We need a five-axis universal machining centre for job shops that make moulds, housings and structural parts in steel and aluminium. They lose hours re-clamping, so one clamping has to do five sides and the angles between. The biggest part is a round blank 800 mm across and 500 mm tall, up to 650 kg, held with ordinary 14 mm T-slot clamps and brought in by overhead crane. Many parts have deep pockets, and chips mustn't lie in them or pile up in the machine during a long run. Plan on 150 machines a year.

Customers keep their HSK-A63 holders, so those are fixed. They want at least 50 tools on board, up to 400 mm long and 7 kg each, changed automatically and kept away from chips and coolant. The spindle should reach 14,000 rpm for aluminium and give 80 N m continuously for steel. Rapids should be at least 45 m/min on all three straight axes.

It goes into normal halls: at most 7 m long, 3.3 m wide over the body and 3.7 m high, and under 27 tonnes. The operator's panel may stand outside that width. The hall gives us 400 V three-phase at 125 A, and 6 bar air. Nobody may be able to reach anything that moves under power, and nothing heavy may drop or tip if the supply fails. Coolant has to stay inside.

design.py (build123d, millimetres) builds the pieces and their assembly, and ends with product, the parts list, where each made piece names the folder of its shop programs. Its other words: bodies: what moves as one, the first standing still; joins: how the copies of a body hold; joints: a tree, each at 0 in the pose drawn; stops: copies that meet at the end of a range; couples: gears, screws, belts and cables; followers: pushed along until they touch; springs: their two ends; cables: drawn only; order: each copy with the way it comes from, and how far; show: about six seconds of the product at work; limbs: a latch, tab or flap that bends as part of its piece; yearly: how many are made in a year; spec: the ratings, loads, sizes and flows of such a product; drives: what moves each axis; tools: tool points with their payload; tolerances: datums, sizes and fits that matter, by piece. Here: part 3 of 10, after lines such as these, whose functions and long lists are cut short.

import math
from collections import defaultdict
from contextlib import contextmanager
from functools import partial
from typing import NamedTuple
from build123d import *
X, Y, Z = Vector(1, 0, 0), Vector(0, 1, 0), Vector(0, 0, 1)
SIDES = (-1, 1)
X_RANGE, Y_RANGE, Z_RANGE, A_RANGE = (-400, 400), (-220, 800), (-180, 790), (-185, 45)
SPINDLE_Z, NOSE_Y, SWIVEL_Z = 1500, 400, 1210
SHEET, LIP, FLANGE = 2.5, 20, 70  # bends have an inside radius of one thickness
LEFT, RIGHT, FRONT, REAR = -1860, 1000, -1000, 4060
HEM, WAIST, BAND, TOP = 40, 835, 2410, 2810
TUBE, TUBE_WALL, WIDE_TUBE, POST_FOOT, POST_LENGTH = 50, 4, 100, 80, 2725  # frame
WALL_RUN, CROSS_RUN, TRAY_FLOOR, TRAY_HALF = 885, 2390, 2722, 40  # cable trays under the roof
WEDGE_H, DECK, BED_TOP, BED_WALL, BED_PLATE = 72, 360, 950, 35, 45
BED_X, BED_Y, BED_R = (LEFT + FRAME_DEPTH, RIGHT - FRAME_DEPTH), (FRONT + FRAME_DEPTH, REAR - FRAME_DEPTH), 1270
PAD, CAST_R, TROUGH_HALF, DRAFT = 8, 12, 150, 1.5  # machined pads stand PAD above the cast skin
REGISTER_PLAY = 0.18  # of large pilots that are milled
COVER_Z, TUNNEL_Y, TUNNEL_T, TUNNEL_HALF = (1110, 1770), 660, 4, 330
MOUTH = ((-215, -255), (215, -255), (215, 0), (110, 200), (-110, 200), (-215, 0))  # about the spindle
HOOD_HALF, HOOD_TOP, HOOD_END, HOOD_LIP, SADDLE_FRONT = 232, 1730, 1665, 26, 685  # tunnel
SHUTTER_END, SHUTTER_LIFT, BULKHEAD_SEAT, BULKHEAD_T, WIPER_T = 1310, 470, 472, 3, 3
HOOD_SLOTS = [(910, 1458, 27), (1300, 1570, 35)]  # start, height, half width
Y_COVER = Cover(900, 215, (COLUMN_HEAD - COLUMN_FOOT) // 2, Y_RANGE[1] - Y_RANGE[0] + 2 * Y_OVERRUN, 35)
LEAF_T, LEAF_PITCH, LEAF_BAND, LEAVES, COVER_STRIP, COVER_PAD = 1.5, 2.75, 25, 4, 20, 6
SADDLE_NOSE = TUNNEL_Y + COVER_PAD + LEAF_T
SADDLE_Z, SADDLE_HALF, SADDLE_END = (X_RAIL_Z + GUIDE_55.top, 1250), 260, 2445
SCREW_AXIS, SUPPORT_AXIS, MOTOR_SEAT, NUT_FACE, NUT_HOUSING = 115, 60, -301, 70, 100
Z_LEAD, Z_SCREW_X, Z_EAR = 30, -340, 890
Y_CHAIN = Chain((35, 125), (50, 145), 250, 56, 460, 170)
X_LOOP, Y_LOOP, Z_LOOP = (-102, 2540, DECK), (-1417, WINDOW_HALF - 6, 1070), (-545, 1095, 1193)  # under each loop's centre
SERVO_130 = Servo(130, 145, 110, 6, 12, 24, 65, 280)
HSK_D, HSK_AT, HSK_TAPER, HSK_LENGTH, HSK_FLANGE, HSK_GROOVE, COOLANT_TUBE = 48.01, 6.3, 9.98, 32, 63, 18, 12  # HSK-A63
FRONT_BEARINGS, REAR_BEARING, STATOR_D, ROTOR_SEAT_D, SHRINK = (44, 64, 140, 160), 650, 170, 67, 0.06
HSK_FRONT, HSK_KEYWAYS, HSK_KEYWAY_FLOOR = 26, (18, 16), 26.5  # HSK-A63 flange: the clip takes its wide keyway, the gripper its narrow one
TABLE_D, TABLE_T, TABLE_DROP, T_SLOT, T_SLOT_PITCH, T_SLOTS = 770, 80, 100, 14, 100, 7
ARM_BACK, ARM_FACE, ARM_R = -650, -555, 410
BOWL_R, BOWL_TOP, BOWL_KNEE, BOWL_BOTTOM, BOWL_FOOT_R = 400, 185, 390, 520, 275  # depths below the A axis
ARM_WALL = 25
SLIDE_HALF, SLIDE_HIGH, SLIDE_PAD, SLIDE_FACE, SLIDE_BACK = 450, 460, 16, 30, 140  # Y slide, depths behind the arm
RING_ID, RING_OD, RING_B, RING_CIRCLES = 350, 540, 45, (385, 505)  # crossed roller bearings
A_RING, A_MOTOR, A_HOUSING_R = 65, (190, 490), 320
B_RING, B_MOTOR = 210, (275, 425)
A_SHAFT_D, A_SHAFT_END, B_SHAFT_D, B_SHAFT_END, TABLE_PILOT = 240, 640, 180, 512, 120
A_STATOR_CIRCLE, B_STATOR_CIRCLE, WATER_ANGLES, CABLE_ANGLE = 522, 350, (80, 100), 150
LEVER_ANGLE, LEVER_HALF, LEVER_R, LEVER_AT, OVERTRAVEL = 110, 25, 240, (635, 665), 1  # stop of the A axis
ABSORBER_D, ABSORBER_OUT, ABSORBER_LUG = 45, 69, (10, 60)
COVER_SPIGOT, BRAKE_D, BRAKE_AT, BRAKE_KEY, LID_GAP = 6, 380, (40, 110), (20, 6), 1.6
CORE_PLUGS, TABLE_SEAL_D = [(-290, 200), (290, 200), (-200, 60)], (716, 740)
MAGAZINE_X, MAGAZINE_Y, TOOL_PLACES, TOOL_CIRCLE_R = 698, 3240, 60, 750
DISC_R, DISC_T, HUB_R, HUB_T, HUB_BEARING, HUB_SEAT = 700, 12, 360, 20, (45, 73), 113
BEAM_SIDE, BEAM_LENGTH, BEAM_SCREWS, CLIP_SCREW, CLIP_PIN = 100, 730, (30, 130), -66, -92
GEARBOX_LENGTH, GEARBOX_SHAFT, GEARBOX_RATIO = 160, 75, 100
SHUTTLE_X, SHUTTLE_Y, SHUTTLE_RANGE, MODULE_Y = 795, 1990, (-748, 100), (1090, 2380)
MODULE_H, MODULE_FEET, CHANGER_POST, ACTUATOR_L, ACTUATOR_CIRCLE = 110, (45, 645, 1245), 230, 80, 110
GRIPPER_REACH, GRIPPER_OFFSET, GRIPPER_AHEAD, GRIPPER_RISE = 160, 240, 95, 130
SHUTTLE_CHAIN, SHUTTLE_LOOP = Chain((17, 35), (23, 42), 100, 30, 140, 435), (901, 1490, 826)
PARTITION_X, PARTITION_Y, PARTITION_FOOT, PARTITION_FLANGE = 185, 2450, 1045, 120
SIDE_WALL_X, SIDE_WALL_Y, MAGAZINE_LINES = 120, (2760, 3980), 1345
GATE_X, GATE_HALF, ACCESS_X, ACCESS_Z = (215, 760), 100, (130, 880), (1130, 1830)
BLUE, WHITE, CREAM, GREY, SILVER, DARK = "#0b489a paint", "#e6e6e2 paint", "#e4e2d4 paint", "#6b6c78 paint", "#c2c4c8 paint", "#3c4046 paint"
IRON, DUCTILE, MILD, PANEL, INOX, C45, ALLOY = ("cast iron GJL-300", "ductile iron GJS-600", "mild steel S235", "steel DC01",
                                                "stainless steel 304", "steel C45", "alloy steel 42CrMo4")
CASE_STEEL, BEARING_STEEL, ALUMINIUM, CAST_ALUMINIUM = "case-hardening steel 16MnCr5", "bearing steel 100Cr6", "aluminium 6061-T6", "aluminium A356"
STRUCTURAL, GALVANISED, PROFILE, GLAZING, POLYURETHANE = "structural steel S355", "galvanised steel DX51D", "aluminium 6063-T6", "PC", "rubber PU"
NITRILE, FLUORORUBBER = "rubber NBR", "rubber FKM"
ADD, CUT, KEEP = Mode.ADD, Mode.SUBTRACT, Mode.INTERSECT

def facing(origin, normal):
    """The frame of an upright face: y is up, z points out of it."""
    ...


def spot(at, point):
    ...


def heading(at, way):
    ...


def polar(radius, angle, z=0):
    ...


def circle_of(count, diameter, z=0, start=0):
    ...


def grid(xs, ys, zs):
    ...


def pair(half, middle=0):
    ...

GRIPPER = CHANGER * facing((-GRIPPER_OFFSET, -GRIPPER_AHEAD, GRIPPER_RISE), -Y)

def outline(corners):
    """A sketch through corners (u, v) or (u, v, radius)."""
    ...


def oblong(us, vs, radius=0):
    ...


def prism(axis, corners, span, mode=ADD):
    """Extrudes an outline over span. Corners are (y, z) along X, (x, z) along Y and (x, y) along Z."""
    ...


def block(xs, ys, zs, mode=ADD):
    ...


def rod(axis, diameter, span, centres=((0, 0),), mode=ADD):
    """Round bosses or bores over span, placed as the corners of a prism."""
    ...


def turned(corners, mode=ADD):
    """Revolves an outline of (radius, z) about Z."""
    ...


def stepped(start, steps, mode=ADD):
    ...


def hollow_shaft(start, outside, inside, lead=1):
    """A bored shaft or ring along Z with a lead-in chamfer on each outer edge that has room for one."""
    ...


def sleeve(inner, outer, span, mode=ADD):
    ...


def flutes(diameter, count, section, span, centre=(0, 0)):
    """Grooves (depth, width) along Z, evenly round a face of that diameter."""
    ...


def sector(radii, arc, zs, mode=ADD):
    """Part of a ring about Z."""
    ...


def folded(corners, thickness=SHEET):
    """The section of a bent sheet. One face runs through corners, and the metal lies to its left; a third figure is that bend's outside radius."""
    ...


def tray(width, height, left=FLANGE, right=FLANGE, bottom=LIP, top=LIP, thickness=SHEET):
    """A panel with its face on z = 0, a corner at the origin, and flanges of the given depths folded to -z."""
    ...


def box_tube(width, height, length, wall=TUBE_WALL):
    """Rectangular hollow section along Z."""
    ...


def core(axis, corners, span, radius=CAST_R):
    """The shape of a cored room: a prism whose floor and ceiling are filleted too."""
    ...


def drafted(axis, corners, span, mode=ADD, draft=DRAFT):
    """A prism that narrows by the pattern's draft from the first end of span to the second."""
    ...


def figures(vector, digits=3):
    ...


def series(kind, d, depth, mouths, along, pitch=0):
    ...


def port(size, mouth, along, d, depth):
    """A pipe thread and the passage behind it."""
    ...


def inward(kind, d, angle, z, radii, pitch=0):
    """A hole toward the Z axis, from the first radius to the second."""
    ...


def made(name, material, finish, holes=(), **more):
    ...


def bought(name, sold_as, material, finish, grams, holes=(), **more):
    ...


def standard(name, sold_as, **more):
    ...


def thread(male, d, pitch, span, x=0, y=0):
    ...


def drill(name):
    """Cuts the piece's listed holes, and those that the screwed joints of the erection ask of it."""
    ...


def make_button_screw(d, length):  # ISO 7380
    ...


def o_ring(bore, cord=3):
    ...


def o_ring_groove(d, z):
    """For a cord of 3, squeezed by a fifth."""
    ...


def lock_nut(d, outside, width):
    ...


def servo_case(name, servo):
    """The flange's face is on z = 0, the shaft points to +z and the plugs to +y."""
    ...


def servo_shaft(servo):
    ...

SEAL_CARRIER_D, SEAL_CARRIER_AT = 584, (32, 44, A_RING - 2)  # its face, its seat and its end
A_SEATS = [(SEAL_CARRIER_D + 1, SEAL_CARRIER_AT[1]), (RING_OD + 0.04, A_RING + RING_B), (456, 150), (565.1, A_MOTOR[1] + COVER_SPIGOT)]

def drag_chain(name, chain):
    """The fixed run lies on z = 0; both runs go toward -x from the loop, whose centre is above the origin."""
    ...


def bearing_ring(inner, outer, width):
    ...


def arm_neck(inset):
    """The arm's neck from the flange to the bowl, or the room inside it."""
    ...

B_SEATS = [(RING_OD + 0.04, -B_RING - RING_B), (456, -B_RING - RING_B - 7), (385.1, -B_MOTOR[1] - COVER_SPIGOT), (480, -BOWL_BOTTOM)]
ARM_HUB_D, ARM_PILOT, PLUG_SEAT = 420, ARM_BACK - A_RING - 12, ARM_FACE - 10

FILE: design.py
ARM_HOLES = [*series("counterbore", 36, 50, [(PLUG_SEAT + 50, *at) for at in CORE_PLUGS], -X),
             *series("tapped", 24, 30, [(PLUG_SEAT, *at) for at in CORE_PLUGS], -X, 1.5)]  # core vents; the upper two take the lifting eyes


@made("Swivel arm", DUCTILE, WHITE, ARM_HOLES)
def make_swivel_arm():
    deck = -BOWL_TOP - ARM_WALL
    outer, inner = arm_neck(0), arm_neck(ARM_WALL + 5)
    with BuildPart() as room:
        rod("X", 2 * (ARM_R - ARM_WALL), (ARM_BACK + ARM_WALL, ARM_FACE - ARM_WALL))
        add(inner)
        turned([(0, deck), (BOWL_R - ARM_WALL, deck), (BOWL_R - ARM_WALL, 10 - BOWL_KNEE), (BOWL_FOOT_R - 10, ARM_WALL - BOWL_BOTTOM), (0, ARM_WALL - BOWL_BOTTOM)])
        stepped(0, [(580, -300), (480, B_SEATS[2][1])], CUT)  # housing of the B drive
        for y in pair(150):  # two ribs run from the flange to the far wall
            block((ARM_BACK, BOWL_R), pair(10, y), (-B_MOTOR[1] + 15, 300), CUT)
        rod("X", 56, (PLUG_SEAT - 25, ARM_FACE + 60), CORE_PLUGS, CUT)  # bosses of the core plugs
    with BuildPart() as arm:
        rod("X", 2 * ARM_R, (ARM_BACK, ARM_FACE))
        fillet(arm.edges().sort_by(Axis.X)[-1], 2)
        rod("X", ARM_HUB_D, (ARM_BACK - A_RING, ARM_BACK))
        rod("X", RING_ID - REGISTER_PLAY, (ARM_PILOT, ARM_BACK))  # pilot in the A bearing
        turned([(0, -BOWL_TOP), (BOWL_R, -BOWL_TOP), (BOWL_R, -BOWL_KNEE, 40), (BOWL_FOOT_R, -BOWL_BOTTOM), (0, -BOWL_BOTTOM)])
        add(outer)
        prism("X", oblong(pair(110), (-385, -215), 12), (360, BOWL_R + 5))  # pad of the end plate
        for side in SIDES:  # lifting lugs
            prism("Z", [(375, side * 100), (395, side * 150, 10), (335, side * 262, 10), (290, side * 262)], (-340, -320))
        add(room.part, mode=CUT)
        stepped(-BOWL_TOP, B_SEATS, CUT)
        sleeve(*TABLE_SEAL_D, (-BOWL_TOP - 6, -BOWL_TOP + 1), CUT)
        rod("X", 270, (ARM_PILOT, ARM_FACE - ARM_WALL - 20), mode=CUT)  # way of the cables and hoses
        prism("X", oblong(pair(60), (-350, -250), 20), (340, BOWL_R + 5), CUT)
        drill("Swivel arm")
    return arm.part


@bought("Core plug", "screw plug DIN908 M24x1.5, steel, hexagon socket 12", MILD, "zinc steel", 59.1, threads=[thread(True, 24, 1.5, (-2.25, -14))])
def make_core_plug():
    with BuildPart() as plug:
        stepped(-14, [(24, -2.25), (21.6, 0), (29, 4)])
        chamfer(plug.edges().group_by(Axis.Z)[0], 1.05)
        chamfer(plug.edges().group_by(Axis.Z)[-1], 0.5)
        with BuildSketch(Plane.XY.offset(4)):
            RegularPolygon(6, 6, major_radius=False)
        extrude(amount=-7.5, mode=CUT)
    return plug.part


def face_seal(diameters, high):
    """A ring on z = 0 whose lip rises to high and leans outward."""
    inner, outer = [d / 2 for d in diameters]
    with BuildPart() as ring:
        turned([(inner, 0), (outer, 0), (outer, high - 4), (inner + 5, high - 4), (outer - 1, high - 1), (outer - 2, high), (inner, high - 3)])
    return ring.part


@bought("Table seal", "axial lip seal 716 x 740 x 8.5", FLUORORUBBER, "black rubber", 220)
def make_table_seal():  # its foot is 0.8 tight in the groove and its lip is drawn into the table
    return face_seal((TABLE_SEAL_D[0], TABLE_SEAL_D[1] + 0.8), 7 + LIP_PRELOAD)


SWIVEL_SEAL_D, SEAL_RING_T, SEAL_RING_FLOOR, LIP_PRELOAD = (797, 821), 20, 8, 1.5
HUB_SEAL_D, HUB_SEAL_B = 460, 20  # DIN 3760


@bought("Swivel seal", "axial lip seal 797 x 821 x 8", FLUORORUBBER, "black rubber", 300)
def make_swivel_seal():  # its foot is 0.8 tight in the seal ring and its lip is drawn into the arm's back
    return face_seal((SWIVEL_SEAL_D[0], SWIVEL_SEAL_D[1] + 0.8), SLIDE_PAD - LEAF_T - SEAL_RING_FLOOR + LIP_PRELOAD)


@bought("Hub seal", "radial shaft seal DIN 3760 A 420 x 460 x 20", NITRILE, "black rubber", 620)
def make_hub_seal():  # the second seal before the A bearing; its case is 0.6 tight and its lip is drawn 0.8 into the arm's hub
    hub, rim = ARM_HUB_D / 2, HUB_SEAL_D / 2 + 0.3
    with BuildPart() as seal:
        turned([(rim, 0), (rim, HUB_SEAL_B - 1), (rim - 1, HUB_SEAL_B), (hub + 3, HUB_SEAL_B), (hub - 0.8, 5), (hub + 3, 1), (hub + 6, 1),
                (hub + 7, HUB_SEAL_B - 5), (rim - 5, HUB_SEAL_B - 5), (rim - 5, 0)])
    return seal.part


@made("Arm end plate", INOX, "stainless steel")
def make_arm_end_plate():
    with BuildPart() as plate:
        prism("Z", oblong(pair(108), pair(83), 12), (0, 8))
        drill("Arm end plate")
    return plate.part


@made("Bowl cover", INOX, "stainless steel")
def make_bowl_cover():
    with BuildPart() as cover:
        rod("Z", 2 * BOWL_FOOT_R - 6, (0, 5))
        drill("Bowl cover")
    return cover.part


@made("End plate gasket", NITRILE, "black rubber")
def make_end_plate_gasket():  # squeezed by a fifth
    return plate("End plate gasket", oblong(pair(107), pair(82), 12), 2, [oblong(pair(75), pair(55), 20)])


@made("Bowl gasket", NITRILE, "black rubber")
def make_bowl_gasket():  # squeezed by a fifth
    return bolted_ring("Bowl gasket", 492, 536, 2)


def t_slots():  # T-slot 14, DIN 650
    half = [(T_SLOT / 2, 0), (T_SLOT / 2, -15), (12, -15), (12, -24.5)]
    middles = [(k - T_SLOTS // 2) * T_SLOT_PITCH for k in range(T_SLOTS)]
    return [[(y + u, v) for u, v in half] + [(y - u, v) for u, v in half[::-1]] for y in middles]


def table_disc():
    rim, pilot = TABLE_D / 2, TABLE_PILOT / 2 - 0.02
    with BuildPart() as disc:
        turned([(25, 0), (rim - 2, 0), (rim, -2), (rim, -TABLE_T - 4), (280, -TABLE_T - 4), (280, -TABLE_T), (pilot, -TABLE_T),
                (pilot, -TABLE_T - 9), (pilot - 1, -TABLE_T - 10), (0, -TABLE_T - 10), (0, -40), (25, -40)])
    return disc.part


@made("Table", IRON, "ground steel")
def make_table():  # it is lifted by eyes in its slots
    with BuildPart() as table:
        add(table_disc())
        for slot in t_slots():
            prism("X", slot, pair(TABLE_D / 2), CUT)
        drill("Table")
    return table.part


def bolted_ring(name, inner, outer, width):
    with BuildPart() as ring:
        sleeve(inner, outer, (0, width))
        drill(name)
    return ring.part


A_BEARING, B_BEARING = "bolted crossed roller bearing 350 x 540 x 45, inner ring drilled", "bolted crossed roller bearing 350 x 540 x 45, inner ring tapped"
RING_RACE = (RING_ID + RING_OD) / 2


@bought("A bearing inner", A_BEARING, "bearing steel", "ground steel", 16000)
def make_a_bearing_inner():
    return bolted_ring("A bearing inner", RING_ID, RING_RACE, RING_B)


@bought("A bearing outer", A_BEARING, "bearing steel", "ground steel", 20000)
def make_a_bearing_outer():
    return bolted_ring("A bearing outer", RING_RACE + 0.1, RING_OD, RING_B)


@bought("B bearing inner", B_BEARING, "bearing steel", "ground steel", 16000)
def make_b_bearing_inner():
    return bolted_ring("B bearing inner", RING_ID, RING_RACE, RING_B)


@bought("B bearing outer", B_BEARING, "bearing steel", "ground steel", 20000)
def make_b_bearing_outer():
    return bolted_ring("B bearing outer", RING_RACE + 0.1, RING_OD, RING_B)


A_TORQUE_MOTOR, B_TORQUE_MOTOR = "built-in torque motor 565 x 300, 5200 N m, water-cooled, 400 V", "built-in torque motor 385 x 150, 1000 N m, water-cooled, 400 V"


def stator_ports(circle, length):
    """The water ports of a stator's own cooler, and the pocket of its cable, on its rear face."""
    return [*[bore for angle in WATER_ANGLES for bore in port("G1/4", polar(circle / 2, angle, length), -Z, 8, 34)],
            *series("drilled", 20, 10, [polar(circle / 2, CABLE_ANGLE, length)], -Z)]


def cover_windows(circle, thickness):
    """The stator's hoses and cable pass through its end cover here."""
    return series("drilled", 24, thickness + 0.5, [polar(circle / 2, angle, thickness) for angle in (*WATER_ANGLES, CABLE_ANGLE)], -Z)


def ring_stator(name, inner, outer, circle, length, slots):
    with BuildPart() as stator:
        sleeve(inner, outer, (0, length))
        sector(pair(5, circle / 2), (WATER_ANGLES[1] - 3, WATER_ANGLES[0] + 363), (30, length - 30), CUT)  # water jacket
        flutes(inner, slots, (3, 3), (20, length - 20))  # mouths of the slots
        drill(name)
    return stator.part


def ring_rotor(name, inner, outer, length, poles):
    with BuildPart() as rotor:
        sleeve(inner, outer, (0, length))
        flutes(outer, poles, (3, 3), (15, length))  # gaps between the magnets
        drill(name)
    return rotor.part


@bought("A stator", A_TORQUE_MOTOR, "steel and copper", "grey steel", 125000, stator_ports(A_STATOR_CIRCLE, A_MOTOR[1] - A_MOTOR[0]))
def make_a_stator():
    return ring_stator("A stator", 478, 565, A_STATOR_CIRCLE, A_MOTOR[1] - A_MOTOR[0], slots=72)


@bought("A rotor", A_TORQUE_MOTOR, "steel", "blackened steel", 62000)
def make_a_rotor():
    return ring_rotor("A rotor", 420, 476, A_MOTOR[1] - A_MOTOR[0] - 20, poles=66)


@bought("B stator", B_TORQUE_MOTOR, "steel and copper", "grey steel", 36000, stator_ports(B_STATOR_CIRCLE, B_MOTOR[1] - B_MOTOR[0]))
def make_b_stator():
    return ring_stator("B stator", 316, 385, B_STATOR_CIRCLE, B_MOTOR[1] - B_MOTOR[0], slots=48)


@bought("B rotor", B_TORQUE_MOTOR, "steel", "blackened steel", 18000)
def make_b_rotor():
    return ring_rotor("B rotor", 265, 314, B_MOTOR[1] - B_MOTOR[0] - 15, poles=44)


BRAKE_KEYWAY = oblong(pair(BRAKE_KEY[0] / 2), (A_MOTOR[1] + BRAKE_AT[0] - BRAKE_KEY[0] / 2, A_SHAFT_END + BRAKE_KEY[0]), 8)


def brake_keyways():
    with BuildPart() as keyway:
        prism("X", BRAKE_KEYWAY, pair(BRAKE_KEY[1], A_SHAFT_D / 2))
    return [Rot(0, 0, turn) * keyway.part for turn in (LEVER_ANGLE, LEVER_ANGLE + 180)]


A_ROTOR_PILOT = 419.96


@made("A shaft", DUCTILE, "steel")
def make_a_shaft():  # pilots centre it in the bearing and the rotor
    seat = A_RING + RING_B
    with BuildPart() as shaft:
        hollow_shaft(seat - 15, [(RING_ID - 0.04, seat), (420, 155), (476, A_MOTOR[0]), (A_ROTOR_PILOT, A_MOTOR[0] + 8), (A_SHAFT_D, A_SHAFT_END)], [(300, 155), (180, A_SHAFT_END)])
        add(brake_keyways(), mode=CUT)
        drill("A shaft")
    return shaft.part


@made("B shaft", C45, "steel")
def make_b_shaft():
    with BuildPart() as shaft:
        hollow_shaft(TABLE_DROP + TABLE_T, [(430, B_RING), (RING_ID - 0.04, B_RING + RING_B), (314, B_MOTOR[0]), (264.96, B_MOTOR[0] + 8), (B_SHAFT_D, B_SHAFT_END)],
                     [(TABLE_PILOT, B_SHAFT_END)])
        drill("B shaft")
    return shaft.part


def absorber_frame(side):
    """About the A axis, at the front of an absorber's body; its z points at the lever, which meets the button just past the end of its range."""
    turn = Rot(0, 0, side * (LEVER_ANGLE - A_RANGE[1] - OVERTRAVEL))
    return turn * facing((LEVER_R, -side * (LEVER_HALF + ABSORBER_OUT), sum(LEVER_AT) / 2 - A_MOTOR[1]), side * Y)


def clamp_port(rim, z, bore, angle):
    """A spot face and a G1/4 port in an end cover, with the passage to the clamp sleeve's oil groove."""
    return inward("counterbore", 20, angle, z, (rim, rim - 1)) + port("G1/4", polar(rim - 1, angle, z), polar(-1, angle), 6, rim - bore / 2)


B_CLAMP_PORT = clamp_port(235, 18.5, 200, 200)
ABSORBER_THREADS = [bore for at in map(absorber_frame, SIDES) for bore in
                    series("tapped", ABSORBER_D, ABSORBER_LUG[1] - ABSORBER_LUG[0] + 0.5, [spot(at, -ABSORBER_LUG[0] * Z)], heading(at, -Z), 1.5)]
A_COVER_STEPS = [(A_SEATS[-1][0] - 0.12, COVER_SPIGOT), (2 * A_HOUSING_R, BRAKE_AT[0])], [(300, BRAKE_AT[0])]


LUG_HALF, LUG_CROWN = 35, 15


def absorber_lug(stock=0):
    """In the absorber's frame; the casting's lug has stock on its four walls."""
    foot, half = A_MOTOR[1] + BRAKE_AT[0] - sum(LEVER_AT) / 2, LUG_HALF + stock
    side = [(half, foot), (half, LUG_CROWN - stock), (LUG_CROWN, LUG_HALF)]
    with BuildPart() as lug:
        prism("Z", side + [(-u, v) for u, v in side[::-1]], (-ABSORBER_LUG[1] - stock, stock - ABSORBER_LUG[0]))
        if stock:
            drafted("Y", oblong(pair(half - 1), (1 - ABSORBER_LUG[1] - stock, stock - 1 - ABSORBER_LUG[0])), (foot, LUG_HALF), KEEP)
    return lug.part


@made("A end cover", DUCTILE, DARK, ABSORBER_THREADS + cover_windows(A_STATOR_CIRCLE, 40))
def make_a_end_cover():  # piloted in the stator's bore; carries the stator, the brake and the two absorbers
    with BuildPart() as cover:
        stepped(0, A_COVER_STEPS[0])
        stepped(0, A_COVER_STEPS[1], CUT)
        chamfer(cover.edges().group_by(Axis.Z)[-1], 1.5)
        with Locations(*map(absorber_frame, SIDES)):
            add(absorber_lug())
        drill("A end cover")
    return cover.part


LEVER_HUB, LEVER_BORES = 270, [(A_SHAFT_D + 0.04, A_SHAFT_END), (180, LEVER_AT[1])]


def lever_plan(stock=0):
    with BuildSketch() as plan:
        Circle(LEVER_HUB / 2 + stock)
        add(outline(oblong((0, LEVER_R + 25 + stock), pair(LEVER_HALF + stock), 6 + stock)))
        fillet(plan.vertices().filter_by_position(Axis.X, 100, LEVER_HUB / 2 + stock), 30 - stock)
    return plan.sketch


@made("Stop lever", C45, "blackened steel")
def make_stop_lever():
    with BuildPart() as lever:
        extrude(Pos(0, 0, LEVER_AT[0]) * lever_plan(), LEVER_AT[1] - LEVER_AT[0])
        stepped(LEVER_AT[0], LEVER_BORES, CUT)
        drill("Stop lever")
    return lever.part


ABSORBER = "industrial shock absorber M45 x 1.5, stroke 50, 680 N m"


@bought("Absorber body", ABSORBER, "steel", "blackened steel", 1021, threads=[thread(True, ABSORBER_D, 1.5, (-3, -102))])
def make_absorber_body():
    with BuildPart() as body:
        stepped(-120, [(42, -102), (ABSORBER_D, -3), (42, 0)])
        for side in SIDES:  # spanner flats
            block(pair(25), (side * 17, side * 25), (-120, -106), CUT)
        rod("Z", 12.8, (-77, 0), mode=CUT)
    return body.part


@bought("Absorber rod", ABSORBER, "hardened steel", "chrome", 219)
def make_absorber_rod():
    with BuildPart() as plunger:
        stepped(-25, [(12.7, ABSORBER_OUT - 16), (34, ABSORBER_OUT)])
        chamfer(plunger.edges().sort_by(Axis.Z)[-1], 4)
    return plunger.part

@bought("Absorber nut", "slotted lock nut M45 x 1.5, 58 x 10", C45, "blackened steel", 75, threads=[thread(False, ABSORBER_D, 1.5, (0, 10))])
def make_absorber_nut():
    return lock_nut(ABSORBER_D, 58, 10)


@made("B end cover", IRON, DARK, B_CLAMP_PORT + cover_windows(B_STATOR_CIRCLE, 31))
def make_b_end_cover():  # piloted in the stator's bore; carries the stator and the clamp
    with BuildPart() as cover:
        hollow_shaft(-55, [(256, 0), (B_SEATS[2][0] - 0.03, COVER_SPIGOT), (470, 31), (256, 45)], [(200, 45)], 1.5)
        drill("B end cover")
    return cover.part


CLAMP_WALL, CLAMP_LAND = 3, 16


def clamp_sleeve(name, bore, outside, length, flange, thick):
    """Oil in the wide groove bulges the thin wall onto the shaft."""
    with BuildPart() as clamp:
        hollow_shaft(-length, [(outside - 0.04, 0), (flange, thick)], [(bore + 0.06, thick)])
        turned(oblong((bore / 2 + CLAMP_WALL, outside), (CLAMP_LAND - length, -CLAMP_LAND), CLAMP_WALL), CUT)
        for z in (CLAMP_LAND / 2 - length, -CLAMP_LAND / 2):
            o_ring_groove(outside, z)
        drill(name)
    return clamp.part


@standard("B clamp O-ring", "ORING 195x3", material=NITRILE)
def make_b_clamp_o_ring():
    return o_ring(195)


A_BRAKE = "multi-disc safety brake 380 x 70, hub 240 with two keys, 6500 N m, set by springs, released by oil from 50 bar"


@bought("A brake", A_BRAKE, "steel", "blackened steel", 27000, port("G1/4", polar(BRAKE_D / 2, 112.5, 30), polar(-1, 112.5), 6, 25))
def make_a_brake():  # holds twice the moment of arm, table and work with no power and no oil
    with BuildPart() as brake:
        stepped(-COVER_SPIGOT, [(A_COVER_STEPS[1][0][0] - 0.04, 0), (BRAKE_D, BRAKE_AT[1] - BRAKE_AT[0] + 4)])
        stepped(-COVER_SPIGOT, [(280.1, BRAKE_AT[1] - BRAKE_AT[0]), (350.04, BRAKE_AT[1])], CUT)  # the recess centres the encoder
        drill("A brake")
    return brake.part


@bought("A brake hub", A_BRAKE, "steel", "steel", 8500)
def make_a_brake_hub():
    length = BRAKE_AT[1] - BRAKE_AT[0] - 2
    with BuildPart() as hub:
        sleeve(A_SHAFT_D - SHRINK, 280, (0, length))
        with Locations((0, 0, length / 2)):
            with PolarLocations(A_SHAFT_D / 2, 2):
                Box(2 * BRAKE_KEY[1] - 0.4, BRAKE_KEY[0] - 0.02, length)
    return hub.part


@made("B clamp sleeve", ALLOY, "ground steel")
def make_b_clamp_sleeve():
    return clamp_sleeve("B clamp sleeve", B_SHAFT_D, 200, 100, 256, 16)


A_ENCODER, B_ENCODER = "absolute angle encoder, hollow shaft 240, 5 V", "absolute angle encoder, hollow shaft 180, 5 V"


@bought("A encoder", A_ENCODER, "aluminium", "dark grey paint", 2400)
def make_a_encoder():
    return bolted_ring("A encoder", 271, 350, 24)


@bought("A encoder drum", A_ENCODER, "steel", "steel", 1900)
def make_a_encoder_drum():
    return bearing_ring(A_SHAFT_D - SHRINK, 270, 20)


@bought("B encoder", B_ENCODER, "aluminium", "dark grey paint", 1200)
def make_b_encoder():
    return bolted_ring("B encoder", 205, 256, 24)


@bought("B encoder drum", B_ENCODER, "steel", "steel", 1100)
def make_b_encoder_drum():
    return bearing_ring(B_SHAFT_D - SHRINK, 204, 20)


FEEDTHROUGH = "rotary distributor with four passages G1/4, 100 bar, cable bore 40 and torque arm"
FEEDTHROUGH_FLANGE, FEEDTHROUGH_ENDS, FEEDTHROUGH_ARM = 8, (-110, 70), -Y_LOOP[1] + Y_CHAIN.height + 1


@bought("Feedthrough barrel", FEEDTHROUGH, "steel", "bright steel", 12000,
        [bore for mouth in circle_of(4, 130, FEEDTHROUGH_ENDS[0], 25) for bore in port("G1/4", mouth, Z, 8, 30)])
def make_feedthrough_barrel():  # turns with the A shaft, so that no hose of the table is twisted
    with BuildPart() as barrel:
        stepped(FEEDTHROUGH_ENDS[0], [(160, -10), (179.9, 0), (236, FEEDTHROUGH_FLANGE)])
        stepped(FEEDTHROUGH_ENDS[0], [(40, FEEDTHROUGH_ENDS[0] + 10), (110.1, -4.95), (100.1, FEEDTHROUGH_FLANGE)], CUT)
        drill("Feedthrough barrel")
    return barrel.part


@bought("Feedthrough stem", FEEDTHROUGH, "steel", "ground steel", 9000,
        [bore for angle in (30, 70, 110, 150) for bore in port("G1/4", polar(50, angle, 50), polar(-1, angle), 8, 22)])
def make_feedthrough_stem():
    with BuildPart() as stem:
        stepped(FEEDTHROUGH_ENDS[0] + 10.05, [(110, -5), (100, FEEDTHROUGH_ENDS[1])])
        block((0, FEEDTHROUGH_ARM), pair(20), (22, 27))
        block((FEEDTHROUGH_ARM - 15, FEEDTHROUGH_ARM), pair(20), (-10, 27))
        rod("Z", 40, FEEDTHROUGH_ENDS, mode=CUT)
        drill("Feedthrough stem")
    return stem.part


@made("Seal ring", INOX, "stainless steel")
def make_seal_ring():  # a dish on the slide's pads, whose turned floor carries the swivel seal; the cover's plate is bedded on its back in sealant
    with BuildPart() as dish:
        rod("Z", 2 * ARM_R + 56, (0, SEAL_RING_T))
        stepped(0, [(SWIVEL_SEAL_D[1], SEAL_RING_T - SEAL_RING_FLOOR), (2 * Y_COVER.window, SEAL_RING_T)], CUT)
        drill("Seal ring")
    return dish.part


@made("Seal carrier", ALUMINIUM, "aluminium")
def make_seal_carrier():  # centres the hub seal in the A bearing's bore; its flange is set in sealant
    face, seat, end = SEAL_CARRIER_AT
    with BuildPart() as ring:
        hollow_shaft(face, [(SEAL_CARRIER_D, seat), (RING_OD - 0.1, end)], [(HUB_SEAL_D, face + HUB_SEAL_B + 2), (ARM_HUB_D + 4, end)])
        drill("Seal carrier")
    return ring.part


# ---------------------------------------------------------------- Tool magazine, about its axis, and changer

STAND_SOLE, STAND_FOOT, STAND_TOP, STAND_EYE = DECK - SPINDLE_Z, 35, -340, 540
STAND_SEATS = [(184, HUB_BEARING[1] + 3), (130.04, HUB_SEAT)]


@made("Magazine stand", IRON, CREAM, series("tapped", 16, 30.5, [(0, STAND_TOP + 12, STAND_EYE)], -Y, 2))
def make_magazine_stand():
    """The column stands beyond the longest tool."""
    with BuildPart() as stand:
        prism("X", [(-550, HUB_SEAT), (STAND_TOP, HUB_SEAT), (STAND_TOP, 760, 60), (STAND_SOLE, 760), (STAND_SOLE, 500), (-550, 500, 30)], pair(150))
        flanks = stand.edges().group_by(Axis.X)
        fillet([edge for edge in flanks[0] + flanks[-1] if edge.center().Y > STAND_SOLE + 1 and edge.center().Z > HUB_SEAT + 1], 10)
        rod("Z", 250, (HUB_BEARING[1], HUB_SEAT))
        prism("Z", [(-100, 0), (-155, STAND_TOP + 20, 100), (-155, -555, 15), (155, -555, 15), (155, STAND_TOP + 20, 100), (100, 0)], (HUB_BEARING[1] + 10, HUB_SEAT))
        prism("Y", oblong(pair(210), (480, 800), 20), (STAND_SOLE, STAND_SOLE + STAND_FOOT))
        add(core("X", [(-532, HUB_SEAT, 15), (-358, HUB_SEAT, 15), (-358, 742, 42), (STAND_SOLE - 40, 742, 15), (STAND_SOLE - 40, 518, 15), (-532, 518, 48)], pair(132)), mode=CUT)
        rod("X", 110, pair(150), [(-445, 300), (-445, 620)], CUT)  # core holes
        rod("Y", 50, (STAND_TOP, STAND_TOP + 12), [(0, STAND_EYE)])  # boss of the lifting thread
        stepped(HUB_BEARING[1], STAND_SEATS, CUT)
        drill("Magazine stand")
    return stand.part


HUB_RACE = "bolted crossed roller bearing 115 x 240 x 28, six holes a ring"


@bought("Hub bearing inner", HUB_RACE, "bearing steel", "ground steel", 2829)
def make_hub_bearing_inner():
    return bolted_ring("Hub bearing inner", 115, 178, 28)


@bought("Hub bearing outer", HUB_RACE, "bearing steel", "ground steel", 3971)
def make_hub_bearing_outer():
    return bolted_ring("Hub bearing outer", 178.1, 240, 28)


HUB_STEPS, HUB_BORE, HUB_KEYWAY = [(2 * HUB_R, HUB_T), (170, HUB_BEARING[0]), (114.96, HUB_SEAT - 20)], 39.97, (12, 23.3)  # shrunk on, with two keys 12 x 8, DIN 6885


def hub_windows(stock=0):
    """They widen toward +z by the pattern's draft."""
    window = outline([(135, 0, 14), (265, -62, 20), (312, 0, 20), (265, 62, 20)])
    with BuildPart() as windows:
        extrude(window, HUB_T + stock, taper=-2 * DRAFT)
        if stock:
            extrude(window, -stock, taper=2 * DRAFT)
    return [Rot(0, 0, 22.5 + 45 * k) * windows.part for k in range(8)]


@made("Magazine hub", DUCTILE, CREAM, series("tapped", 12, HUB_T + 0.5, [polar(HUB_R - 22, 80, HUB_T)], -Z, 1.75))  # the thread takes a lifting eye
def make_magazine_hub():
    with BuildPart() as hub:
        stepped(0, HUB_STEPS)
        rims = hub.edges().filter_by(GeomType.CIRCLE).group_by(Axis.Z)
        fillet(rims[1].sort_by(SortBy.RADIUS)[0], 8)
        chamfer(hub.edges().sort_by(Axis.Z)[-1], 1.5)
        add(hub_windows(), mode=CUT)
        rod("Z", HUB_BORE, (0, HUB_SEAT), mode=CUT)
        block(pair(HUB_KEYWAY[0] / 2), pair(HUB_KEYWAY[1]), (0, HUB_SEAT), CUT)
        drill("Magazine hub")
    return hub.part


@made("Magazine disc", MILD, "zinc steel")
def make_magazine_disc():
    with BuildPart() as disc:
        sleeve(2 * HUB_R - 90, 2 * DISC_R, (-DISC_T, 0))
        rod("Z", 90, (-DISC_T, 0), circle_of(12, 980), CUT)
        drill("Magazine disc")
    return disc.part


BACKING_CIRCLE = 800


@made("Backing ring", MILD, "zinc steel")
def make_backing_ring():  # stiffens the disc round the hub and takes its ring of screws
    return bolted_ring("Backing ring", BACKING_CIRCLE - 50, BACKING_CIRCLE + 50, 10)


CLIP_NOSE, CLIP_TIP, CLIP_SLIT, CLIP_SPREAD = (10.3, 28.8), 20, 64, 1  # a seated flange spreads each finger by 1 and is held with 100 N; a passing one by 2.7
TOOL_CLIP = ("tool gripper clip HSK-A63 for tools to 8 kg, pull-out 150 N, with preloaded spring fingers, key, flange hook, locating pin and captive steel screw M6",
             "acetal (POM) GF25", "#8c8468 plastic", 135)
CLIP_THREADS = [thread(True, 6, 1, (0, -10), CLIP_SCREW)]


def tool_clip(spread):
    throat = [(0, HSK_FLANGE / 2), (CLIP_NOSE[0], CLIP_NOSE[1] + spread), (CLIP_TIP + 1, 34 + spread)]
    with BuildPart() as clip:
        prism("Z", [(-115, -31, 10), (-20, -37), (CLIP_TIP, -37 - spread, 2), (CLIP_TIP, 37 + spread, 2), (-20, 37), (-115, 31, 10)], (0, 12))
        sector((0, HSK_FLANGE / 2), (0, 360) if spread else (90, 270), (0, 12), CUT)
        prism("Z", [(x, -y) for x, y in throat] + throat[::-1], (0, 12), CUT)
        prism("Z", oblong((-45, 14), pair(35), 2), (-4, 0))
        prism("Z", oblong((-25, 60), pair(25), 24), (-4, 0), CUT)
        for y in pair(20):  # the slits that free the fingers
            prism("Z", oblong((-CLIP_SLIT, 0), pair(2, y), 1.9), (-4, 12), CUT)
        prism("Z", oblong((-105, -33), pair(10), 6), (12, 20))
        block((-45, -33), pair(18), (12, HSK_FRONT + 5))
        block((-35, -HSK_KEYWAY_FLOOR - 0.2), pair(HSK_KEYWAYS[0] / 2 - 0.05), (0, HSK_FRONT + 5))  # key in the holder's wide keyway
        with BuildSketch(Plane.XY.offset(HSK_FRONT + 0.05)) as hook:  # a hook before the flange and a lip behind it take the tool's moment
            add(outline(oblong((-45, -20), pair(18))))
            Circle(27, mode=CUT)
        extrude(hook.sketch, 4.95)
        with Locations((CLIP_PIN, 0, 20), (CLIP_SCREW, 0, 20)):  # the headed pin locates the clip, the screw holds it
            add(make_button_screw(6, 30))
    return clip.part


@bought("Tool clip", *TOOL_CLIP, threads=CLIP_THREADS)
def make_tool_clip():
    return tool_clip(0)


@bought("Spread clip", *TOOL_CLIP, threads=CLIP_THREADS)
def make_spread_clip():  # the same clip as it sits on a holder
    return tool_clip(CLIP_SPREAD)


MAGAZINE_GEAR, MAGAZINE_MOTOR = f"three-stage planetary servo gearbox 142, ratio {GEARBOX_RATIO}, 1300 N m", "AC servo motor 130 flange, 3 kW, 14 N m, 400 V, plain shaft, brake"


@bought("Magazine gearbox", MAGAZINE_GEAR, "steel and aluminium", "#4a4d5c paint", 13500)
def make_magazine_gearbox():
    with BuildPart() as case:
        for zs in ((-12, 0), (-GEARBOX_LENGTH, 30 - GEARBOX_LENGTH)):
            prism("Z", oblong(pair(71), pair(71), 8), zs)
        stepped(-GEARBOX_LENGTH, [(136, 0), (130, 15)])
        stepped(-GEARBOX_LENGTH, [(110.04, 7 - GEARBOX_LENGTH), (50.1, -29.95), (40.1, 15)], CUT)
        drill("Magazine gearbox")
    return case.part


@bought("Gearbox output", MAGAZINE_GEAR, ALLOY, "steel", 1250)
def make_gearbox_output():
    with BuildPart() as shaft:
        stepped(-50, [(50, -30), (40, GEARBOX_SHAFT)])
        block(pair(6), pair(23), (20, 74))
    return shaft.part


@bought("Gearbox input", MAGAZINE_GEAR, "steel", "steel", 600)
def make_gearbox_input():
    with BuildPart() as hub:
        sleeve(SERVO_130.shaft, 50, (10 - GEARBOX_LENGTH, -50.5))
        block(pair(0.5), (0, 25), (-GEARBOX_LENGTH, 40 - GEARBOX_LENGTH), CUT)  # clamp slit
        drill("Gearbox input")
    return hub.part


@bought("Magazine motor", MAGAZINE_MOTOR, "aluminium and steel", "#34384e paint", 13500)
def make_magazine_motor():
    return servo_case("Magazine motor", SERVO_130)


@bought("Magazine motor shaft", MAGAZINE_MOTOR, C45, "steel", 1200)
def make_magazine_motor_shaft():
    return servo_shaft(SERVO_130)


BEAM_HOLES = [*series("drilled", 36, TUBE_WALL + 1, grid([0], [BEAM_SIDE / 2], (245, 335, 425)), -Y),  # the sensor's cable leaves by the first
              *series("drilled", 20, TUBE_WALL + 1, grid([0], [BEAM_SIDE / 2], BEAM_SCREWS), -Y),  # for the screws and their key
              *series("drilled", 14, TUBE_WALL + 1, grid([-BEAM_SIDE / 2], pair(25), (515, 605)), X)]


@made("Sensor beam", MILD, CREAM, BEAM_HOLES)
def make_sensor_beam():
    with BuildPart() as beam:
        box_tube(BEAM_SIDE, BEAM_SIDE, BEAM_LENGTH)
        drill("Sensor beam")
    return beam.part


BEAM_CAP_T = 6


@made("Beam cap", MILD, CREAM)
def make_beam_cap():
    return plate("Beam cap", oblong(pair(BEAM_SIDE / 2 - 1), pair(BEAM_SIDE / 2 - 1), 2 * TUBE_WALL - 1), BEAM_CAP_T, [oblong((-25, -5), (-18, 32), 9)])


@made("Sensor shield", GALVANISED, "zinc steel")
def make_sensor_shield():
    return plate("Sensor shield", oblong((-35, 25), (-112, -24), 3))


SENSOR_R, SENSOR_L, SENSOR_SCREWS, SENSOR_BAR = TOOL_CIRCLE_R - 36, 60, -45, 8  # its face is 9.5 from a holder's neck, and tools to 70 across pass


@bought("Tool sensor", "inductive block sensor 40 x 40, flush, range 20, 24 V", "PBT", "black plastic", 130)
def make_tool_sensor():  # it senses toward +x
    with BuildPart() as sensor:
        prism("X", oblong(pair(20), (0, 40), 3), (-SENSOR_L, 0))
        drill("Tool sensor")
    return sensor.part


@made("Sensor bar", MILD, "zinc steel")
def make_sensor_bar():  # holds the tool sensor over the lowest place
    return plate("Sensor bar", oblong((-245, -25), pair(25), 6), SENSOR_BAR)


@bought("Cutter sensor", "laser proximity switch with background suppression, range 20 to 150, 24 V", "PBT", "black plastic", 70)
def make_cutter_sensor():  # looks through the beam's cap at the passing cutters
    with BuildPart() as sensor:
        prism("Y", oblong((-27, -3), (-54, -10), 3), (TUBE_WALL - BEAM_SIDE / 2, 32))
        rod("Z", 14, (-10, 1), [(-15, 18)])  # lens
        rod("Z", 7, (-10, 2), [(-15, -6)])  # lamp
        drill("Cutter sensor")
    return sensor.part


@made("Index pointer", GALVANISED, "zinc steel")
def make_index_pointer():  # on the beam's top; it points at the hub's rim when the magazine's zero is set
    return plate("Index pointer", [(-15, -15, 3), (60, -15), (124, 11, 1), (124, 15, 1), (-15, 15, 3)])


CABLE_BRACKET = (85, 45)


@made("Cable bracket", GALVANISED, "zinc steel")
def make_cable_bracket():  # either leg is screwed on; cables are tied to the holes of the other
    with BuildPart() as bracket:
        prism("Y", folded([(0, CABLE_BRACKET[1]), (0, 0), (CABLE_BRACKET[0], 0)]), pair(14))
        drill("Cable bracket")
    return bracket.part


@made("Partition", GALVANISED, "zinc steel")
def make_partition():
    """Shuts the magazine off from the slides; the changer reaches through its gate."""
    width, height = BED_X[1] - PARTITION_X, TOP - 5 - PARTITION_FOOT
    gate, slot, tray = oblong(GATE_X, pair(GATE_HALF, SPINDLE_Z), 20), oblong((330, 480), (1890, 1930), 3), oblong((WALL_RUN - 50, RIGHT), (TRAY_FLOOR - 10, TOP + 20), 10)
    openings = [[(x - PARTITION_X, z - PARTITION_FOOT, radius) for x, z, radius in opening] for opening in (gate, slot, tray)]
    return panel("Partition", width, height, openings, right=PARTITION_FLANGE, top=0)


@made("Magazine wall", PANEL, CREAM)
def make_magazine_wall():
    deck, middle = DECK - PAD, MAGAZINE_Y - SIDE_WALL_Y[0]
    half = [(225, -5, 0), (225, 75, 10), (160, 75, 10), (160, SPINDLE_Z + STAND_TOP + 10 - deck, 10)]
    stand = [(middle + side * u, v, radius) for side in (1, -1) for u, v, radius in half[::side]]
    lines = oblong(pair(60, middle), pair(25, MAGAZINE_LINES - deck), 20)
    return panel("Magazine wall", SIDE_WALL_Y[1] - SIDE_WALL_Y[0], TOP - TUBE - deck, [stand, lines], left=30, right=30, bottom=30, top=30)


SHUTTLE = "ball screw linear actuator 150 x 110 with servo motor 1 kW and drag chain, stroke 900"
SHUTTLE_FLOOR = Vector(SHUTTLE_LOOP) - (SHUTTLE_X, MODULE_Y[0], BED_TOP)  # of the chain's trough, on the module


@bought("Shuttle module", SHUTTLE, "aluminium and steel", "aluminium", 32000)
def make_shuttle_module():
    length = MODULE_Y[1] - MODULE_Y[0]
    with BuildPart() as module:
        block(pair(75), (0, length), (0, 12))
        block(pair(55), (0, length), (0, 90))
        travel = [SHUTTLE_Y - MODULE_Y[0] + end + side * 100 for end, side in zip(SHUTTLE_RANGE, SIDES)]
        block(pair(40), travel, (40, 80), CUT)
        block(pair(25), travel, (80, 90), CUT)
        prism("Y", oblong(pair(45), (0, 90), 10), (length, length + 230))  # motor
        x, y, z = SHUTTLE_FLOOR
        prism("Y", folded([(70, 2), (x - 27, 2), (x - 27, z - 3), (x + 22, z - 3)], 3), (0, y + SHUTTLE_CHAIN.fixed_run))
        drill("Shuttle module")
    return module.part


@bought("Shuttle carriage", SHUTTLE, "aluminium and steel", "aluminium", 4000)
def make_shuttle_carriage():
    with BuildPart() as runner:
        for half, zs in ((39.95, (40.05, 79.95)), (24, (70, 92)), (72, (91, MODULE_H))):
            block(pair(half), pair(100), zs)
        block((0, SHUTTLE_FLOOR.X + 20), (-100, -68), (SHUTTLE_FLOOR.Z + SHUTTLE_CHAIN.height + 1, MODULE_H))  # drives the chain
        drill("Shuttle carriage")
    return runner.part


@bought("Shuttle chain", SHUTTLE, "PA6-GF30", "black plastic", 350)
def make_shuttle_chain():
    return drag_chain("Shuttle chain", SHUTTLE_CHAIN)


POST_BARREL, POST_COLLAR_D, POST_COLLAR, POST_FLANGE_D, POST_FLANGE = (56, 80), 92, 21, 140, 15


@made("Changer post", IRON, CREAM)
def make_changer_post():
    bore, barrel, collar, rim = [d / 2 for d in (*POST_BARREL, POST_COLLAR_D, POST_FLANGE_D)]
    half = [(bore, 0, 0), (rim, 0, 0), (rim, POST_FLANGE, 0), (collar, POST_FLANGE, 0), (collar, POST_COLLAR, 0), (barrel, POST_COLLAR + 10, 10)]
    with BuildPart() as post:
        turned(half + [(r, CHANGER_POST - z, radius) for r, z, radius in half[::-1]])
        drill("Changer post")
    return post.part


ACTUATOR, HOSE_BORE = "hollow-shaft servo actuator with strain wave gear and brake 128 x 80, 50 N m, 400 V", 16


@bought("Changer actuator", ACTUATOR, "aluminium and steel", "black paint", 2300)
def make_changer_actuator():
    with BuildPart() as case:
        rod("Z", 128, (-ACTUATOR_L, -2))
        stepped(-30, [(90.1, -20), (80.1, 0)], CUT)
        rod("Z", HOSE_BORE, (-ACTUATOR_L, 0), mode=CUT)
        drill("Changer actuator")
    return case.part


@bought("Actuator flange", ACTUATOR, "steel", "steel", 700)
def make_actuator_flange():
    with BuildPart() as flange:
        stepped(-29.95, [(90, -20.05), (80, 0)])
        rod("Z", HOSE_BORE, (-ACTUATOR_L, 0), mode=CUT)
        drill("Actuator flange")
    return flange.part


UPRIGHT_FACE, UPRIGHT_T, UPRIGHT_R, BRACKET_BOSS = ACTUATOR_L - GRIPPER_AHEAD, 20, 64, (80, 20)


def changer_casting(stock=0):
    """Drawn from the sand toward -z; stock lies on the faces that are machined."""
    front, xs, (boss_d, boss_top) = UPRIGHT_FACE, pair(UPRIGHT_R + 4, -GRIPPER_OFFSET), BRACKET_BOSS
    with BuildPart() as upright:
        drafted("Z", oblong(xs, (front - 20, front + UPRIGHT_T + 6)), (0, GRIPPER_RISE + UPRIGHT_R))
        prism("Y", [(xs[0], 0), (xs[1], 0), *[(x, GRIPPER_RISE + UPRIGHT_R, UPRIGHT_R) for x in xs[::-1]]], pair(100), KEEP)
        prism("X", [(front - 1.9 * stock, 0), (100, 0), (100, 200), (front - 0.6 * stock, 200)], xs, KEEP)
    with BuildPart() as rib:
        drafted("Z", oblong(pair(9, -GRIPPER_OFFSET), (0, 44)), (10, GRIPPER_RISE))
        prism("X", [(0, 10), (43, 10), (0, GRIPPER_RISE + 20)], xs, KEEP)
    with BuildPart() as bracket:
        drafted("Z", [(xs[0], front + 3), (-100, front + 3, 60), (-40, -46, 40), (46, -46, 40), (46, 46, 40), (xs[0], 46, 10)], (0, boss_top - 3))
        drafted("Z", oblong(pair(boss_d / 2), pair(boss_d / 2), 35), (10, boss_top + stock))
        add([upright.part, rib.part])
        if stock:
            extrude(bracket.faces().sort_by(Axis.Z)[0], stock)
    return bracket.part


@made("Changer bracket", CAST_ALUMINIUM, "aluminium",
      series("counterbore", 15, 6, [(at.X - GRIPPER_OFFSET, UPRIGHT_FACE + UPRIGHT_T + 6, at.Y + GRIPPER_RISE) for at in circle_of(4, ACTUATOR_CIRCLE, start=45)], -Y)
      + series("clear", HOSE_BORE, UPRIGHT_T + 6.5, [(-GRIPPER_OFFSET, UPRIGHT_FACE + UPRIGHT_T + 6, GRIPPER_RISE)], -Y))
def make_changer_bracket():
    with BuildPart() as bracket:
        add(changer_casting())
        drill("Changer bracket")
    return bracket.part


GRIPPER_HALF, GRIPPER_PLATE, GRIPPER_HUB, JAW_TIP, PRONG = 42, (15, 37), 80, GRIPPER_REACH + 16, (123, 62)
GRIPPER_PLAN = [(side * x, side * y, radius) for side in SIDES for x, y, radius in (
    (JAW_TIP, -GRIPPER_HALF, 4), (JAW_TIP, GRIPPER_HALF, 4), (PRONG[0], GRIPPER_HALF, 11), (*PRONG, 3), (45, PRONG[1], 11), (10, GRIPPER_HALF, 20))]
FORK_D, FORK_BLADE, FORK_RELIEF, BARB_ANGLE = 55.2, pair(1.8, 20), HSK_FLANGE + 2, 30  # the blade enters the groove of HSK-A63
JAW_SLIT, JAW_CYLINDER = 6, Vector(110, PRONG[1], sum(GRIPPER_PLATE) / 2)
JAW_ROOT, JAW_OPEN, JAW_STROKE = Vector(50, 33.75), 1.8, 3  # where the leaf begins; degrees that it opens; stroke of its cylinder
JAW_SLITS = [[(side * x, side * y) for x, y in slit] for side in SIDES for slit in (
    ((GRIPPER_REACH - 18, 18), (JAW_ROOT.X, 18), (JAW_ROOT.X, 23), (113, 23)), ((123, 18), (105, 28.5), (JAW_ROOT.X, 28.5), (JAW_ROOT.X, 23)),
    ((PRONG[0] + 3, PRONG[1]), (PRONG[0] + 3, 39), (JAW_ROOT.X, 39)), ((PRONG[0] + 14, 45), (PRONG[0] + 3, 45), (PRONG[0] + 3, 41), (JAW_ROOT.X, 41)))]
JAW_LEAVES = [{"name": f"{name} leaf", "of": "Double gripper-1", "range": [0, JAW_OPEN],
               "at": figures(spot(GRIPPER, side * (JAW_ROOT + 2 * X) + JAW_CYLINDER.Z * Z)), "axis": figures(heading(GRIPPER, Z), 6),
               "box": [[side * x, side * y, z] for (x, y), z in zip(((JAW_ROOT.X + 2, 18), (JAW_TIP + 1, 43))[::side], (0, 40))]}
              for name, side in (("first", 1), ("second", -1))]


def gripper_forks(d, barbed):
    """Both forks: a seat with a key for the holder's narrow keyway, a straight flank, and on the sprung jaw a barb with its lead-in."""
    barb, key, notch = polar(d / 2, 90 - BARB_ANGLE * barbed), HSK_KEYWAYS[1] / 2 - 0.04, JAW_SLIT + 1.5
    with BuildSketch() as fork:
        Circle(d / 2)
        add(outline([(0, -d / 2), (45, -d / 2, 12), (45, barb.Y + 16 * barbed, 12), (barb.X, barb.Y)]))
        add(outline(oblong((-30, 0), pair(key + notch))))
        for y in pair(key + notch / 2):  # the cutter's way beside the key
            add(outline(oblong((-FORK_RELIEF / 2 - 4, 0), pair(notch / 2, y), JAW_SLIT / 2 + 0.6)))
        add(outline(oblong((-50, -HSK_KEYWAY_FLOOR), pair(key), 1.5)), mode=CUT)
    return [Rot(0, 0, turn) * Pos(GRIPPER_REACH, 0) * fork.sketch for turn in (0, 180)]


@made("Double gripper", ALLOY, "blackened steel", series("clear", HOSE_BORE, GRIPPER_PLATE[1] + 0.5, [GRIPPER_PLATE[1] * Z], -Z))
def make_double_gripper():
    """One jaw of each fork is a leaf. Alone it holds a tool with 85 N, backed by its cylinder with 205 N."""
    with BuildPart() as gripper:
        prism("Z", GRIPPER_PLAN, GRIPPER_PLATE)
        rod("Z", GRIPPER_HUB, (0, GRIPPER_PLATE[0]))
        for blade, relief in zip(gripper_forks(FORK_D, True), gripper_forks(FORK_RELIEF, False)):
            extrude(blade, GRIPPER_PLATE[1], mode=CUT)
            for face, flank in zip(GRIPPER_PLATE, FORK_BLADE):
                extrude(Pos(0, 0, flank) * relief, face - flank, mode=CUT)
        with BuildSketch():
            for slit in JAW_SLITS:
                for start, end in zip(slit, slit[1:]):
                    SlotCenterPoint((Vector(start) + Vector(end)) / 2, end, JAW_SLIT)
        extrude(amount=GRIPPER_PLATE[1], mode=CUT)
        drill("Double gripper")
    return gripper.part


JAW_LOCK = "threaded-body hydraulic cylinder M16 x 1.5, piston 10, stroke 4, single acting"


@bought("Jaw cylinder", JAW_LOCK, "steel", "bright steel", 35, threads=[thread(True, 16, 1.5, (0, -16))])
def make_jaw_cylinder():
    with BuildPart() as body:
        with BuildSketch():
            RegularPolygon(9.5, 6, major_radius=False)
        extrude(amount=10)
        rod("Z", 16, (-16, 0))
        stepped(-16, [(10.04, -1 - JAW_STROKE), (12.04, 2), (4, 10)], CUT)
    return body.part


@bought("Jaw plunger", JAW_LOCK, "steel", "ground steel", 15)
def make_jaw_plunger():
    with BuildPart() as plunger:
        stepped(GRIPPER_HALF - JAW_SLIT - PRONG[1] + JAW_STROKE, [(10, -1), (12, 2)])
        chamfer(plunger.edges().sort_by(Axis.Z)[0], 1)
    return plunger.part


# ---------------------------------------------------------------- Work area: tunnel, covers, liners

def plate(name, corners, thickness=SHEET, openings=()):
    """A flat sheet on z = 0."""
    with BuildPart() as sheet:
        prism("Z", corners, (0, thickness))
        for opening in openings:
            prism("Z", opening, (0, thickness), CUT)
        drill(name)
    return sheet.part


def panel(name, width, height, openings=(), **flanges):
    with BuildPart() as sheet:
        tray(width, height, **flanges)
        for opening in openings:
            prism("Z", opening, (-max([SHEET, *flanges.values()]), 0), CUT)
        drill(name)
    return sheet.part


@made("Tunnel plate", INOX, "stainless steel")
def make_tunnel_plate():
    return plate("Tunnel plate", oblong(pair(TUNNEL_HALF), (-410, 290), 5), TUNNEL_T, [MOUTH])


@made("Tunnel surround", INOX, "bright steel")
def make_tunnel_surround():
    half = [MOUTH[3], MOUTH[2], MOUTH[1], (258, MOUTH[1][1]), (258, 85), (165, 250)]
    return plate("Tunnel surround", half + [(-u, v) for u, v in half[::-1]], 2)


@made("Cover strip", PANEL, "black paint")
def make_cover_strip():
    return plate("Cover strip", oblong(pair(COVER_STRIP / 2), pair((COVER_Z[1] - COVER_Z[0]) / 2 - 3), 2), 2)


@made("Tunnel hood", MILD, "black paint")
def make_tunnel_hood():
    foot, lip, left = SADDLE_Z[1] + TUNNEL_T, HOOD_HALF - 2 * TUNNEL_T, pair(HOOD_LIP, -HOOD_HALF)
    with BuildPart() as hood:
        prism("Y", folded([(lip, HOOD_TOP + HOOD_LIP), (lip, HOOD_TOP), (-HOOD_HALF, HOOD_TOP), (-HOOD_HALF, foot), (left[0], foot)], TUNNEL_T), (SADDLE_NOSE, HOOD_END))
        for start, z, half in HOOD_SLOTS:  # the Z slide's ear and the spindle's lines pass here
            prism("X", oblong((start, HOOD_END + 20), pair(half, z), 20), left, CUT)
        block(left, (TUNNEL_Y, SADDLE_FRONT), (0, foot + HOOD_LIP), CUT)  # and here the cover's leaves
        drill("Tunnel hood")
    return hood.part


@made("Tunnel side", MILD, "black paint")
def make_tunnel_side():  # stands behind the shutter
    foot = SADDLE_Z[1] + TUNNEL_T
    with BuildPart() as side:
        prism("Y", folded([(HOOD_HALF + HOOD_LIP, foot), (HOOD_HALF, foot), (HOOD_HALF, HOOD_TOP + HOOD_LIP)], TUNNEL_T), (SHUTTER_END, HOOD_END))
        drill("Tunnel side")
    return side.part


@made("Slot lips", POLYURETHANE, "black rubber")
def make_slot_lips():
    """Bonded over the hood's upper slot. They part round the spindle's lines, always behind the bulkhead, and lie shut ahead of it."""
    front, middle, half = HOOD_SLOTS[1]
    return plate("Slot lips", oblong((front - 25, HOOD_END), pair(half + 25, middle), 10), 2, [oblong((front + 10, HOOD_END + 5), pair(0.5, middle))])


ROLL_COVER = "roll-up slot cover with a constant-force spring band 76 x 0.3, 40 N, draw 1100, and captive screws M5"
BAND_Y, ROLL_SCREWS = (HOOD_SLOTS[0][0] - 20, NOSE_Y + Z_EAR - NUT_HOUSING), pair(52)


@bought("Slot cover case", ROLL_COVER, "aluminium", "aluminium", 450, threads=[thread(True, 5, 0.8, (0, -4), 25, y) for y in ROLL_SCREWS])
def make_slot_cover_case():
    with BuildPart() as case:
        block((0, 50), pair(60), (0, 4))
        prism("Y", [(0, 0), (50, 0), (50, 50, 20), (0, 50, 20)], pair(43))
        with Locations(*grid([25], ROLL_SCREWS, [4])):
            add(make_button_screw(5, 8))
    return case.part


@bought("Slot cover spring", ROLL_COVER, "stainless spring steel 301", "stainless steel", 80)
def make_slot_cover_spring():
    """The Z slide's ear draws it out over the hood's lower slot."""
    length = BAND_Y[1] - BAND_Y[0]
    with BuildPart() as band:
        block((-length, 0), pair(38), (0.1, 0.4))
        block((-length, 4 - length), pair(18), (0.1, 22))
        drill("Slot cover spring")
    return band.part
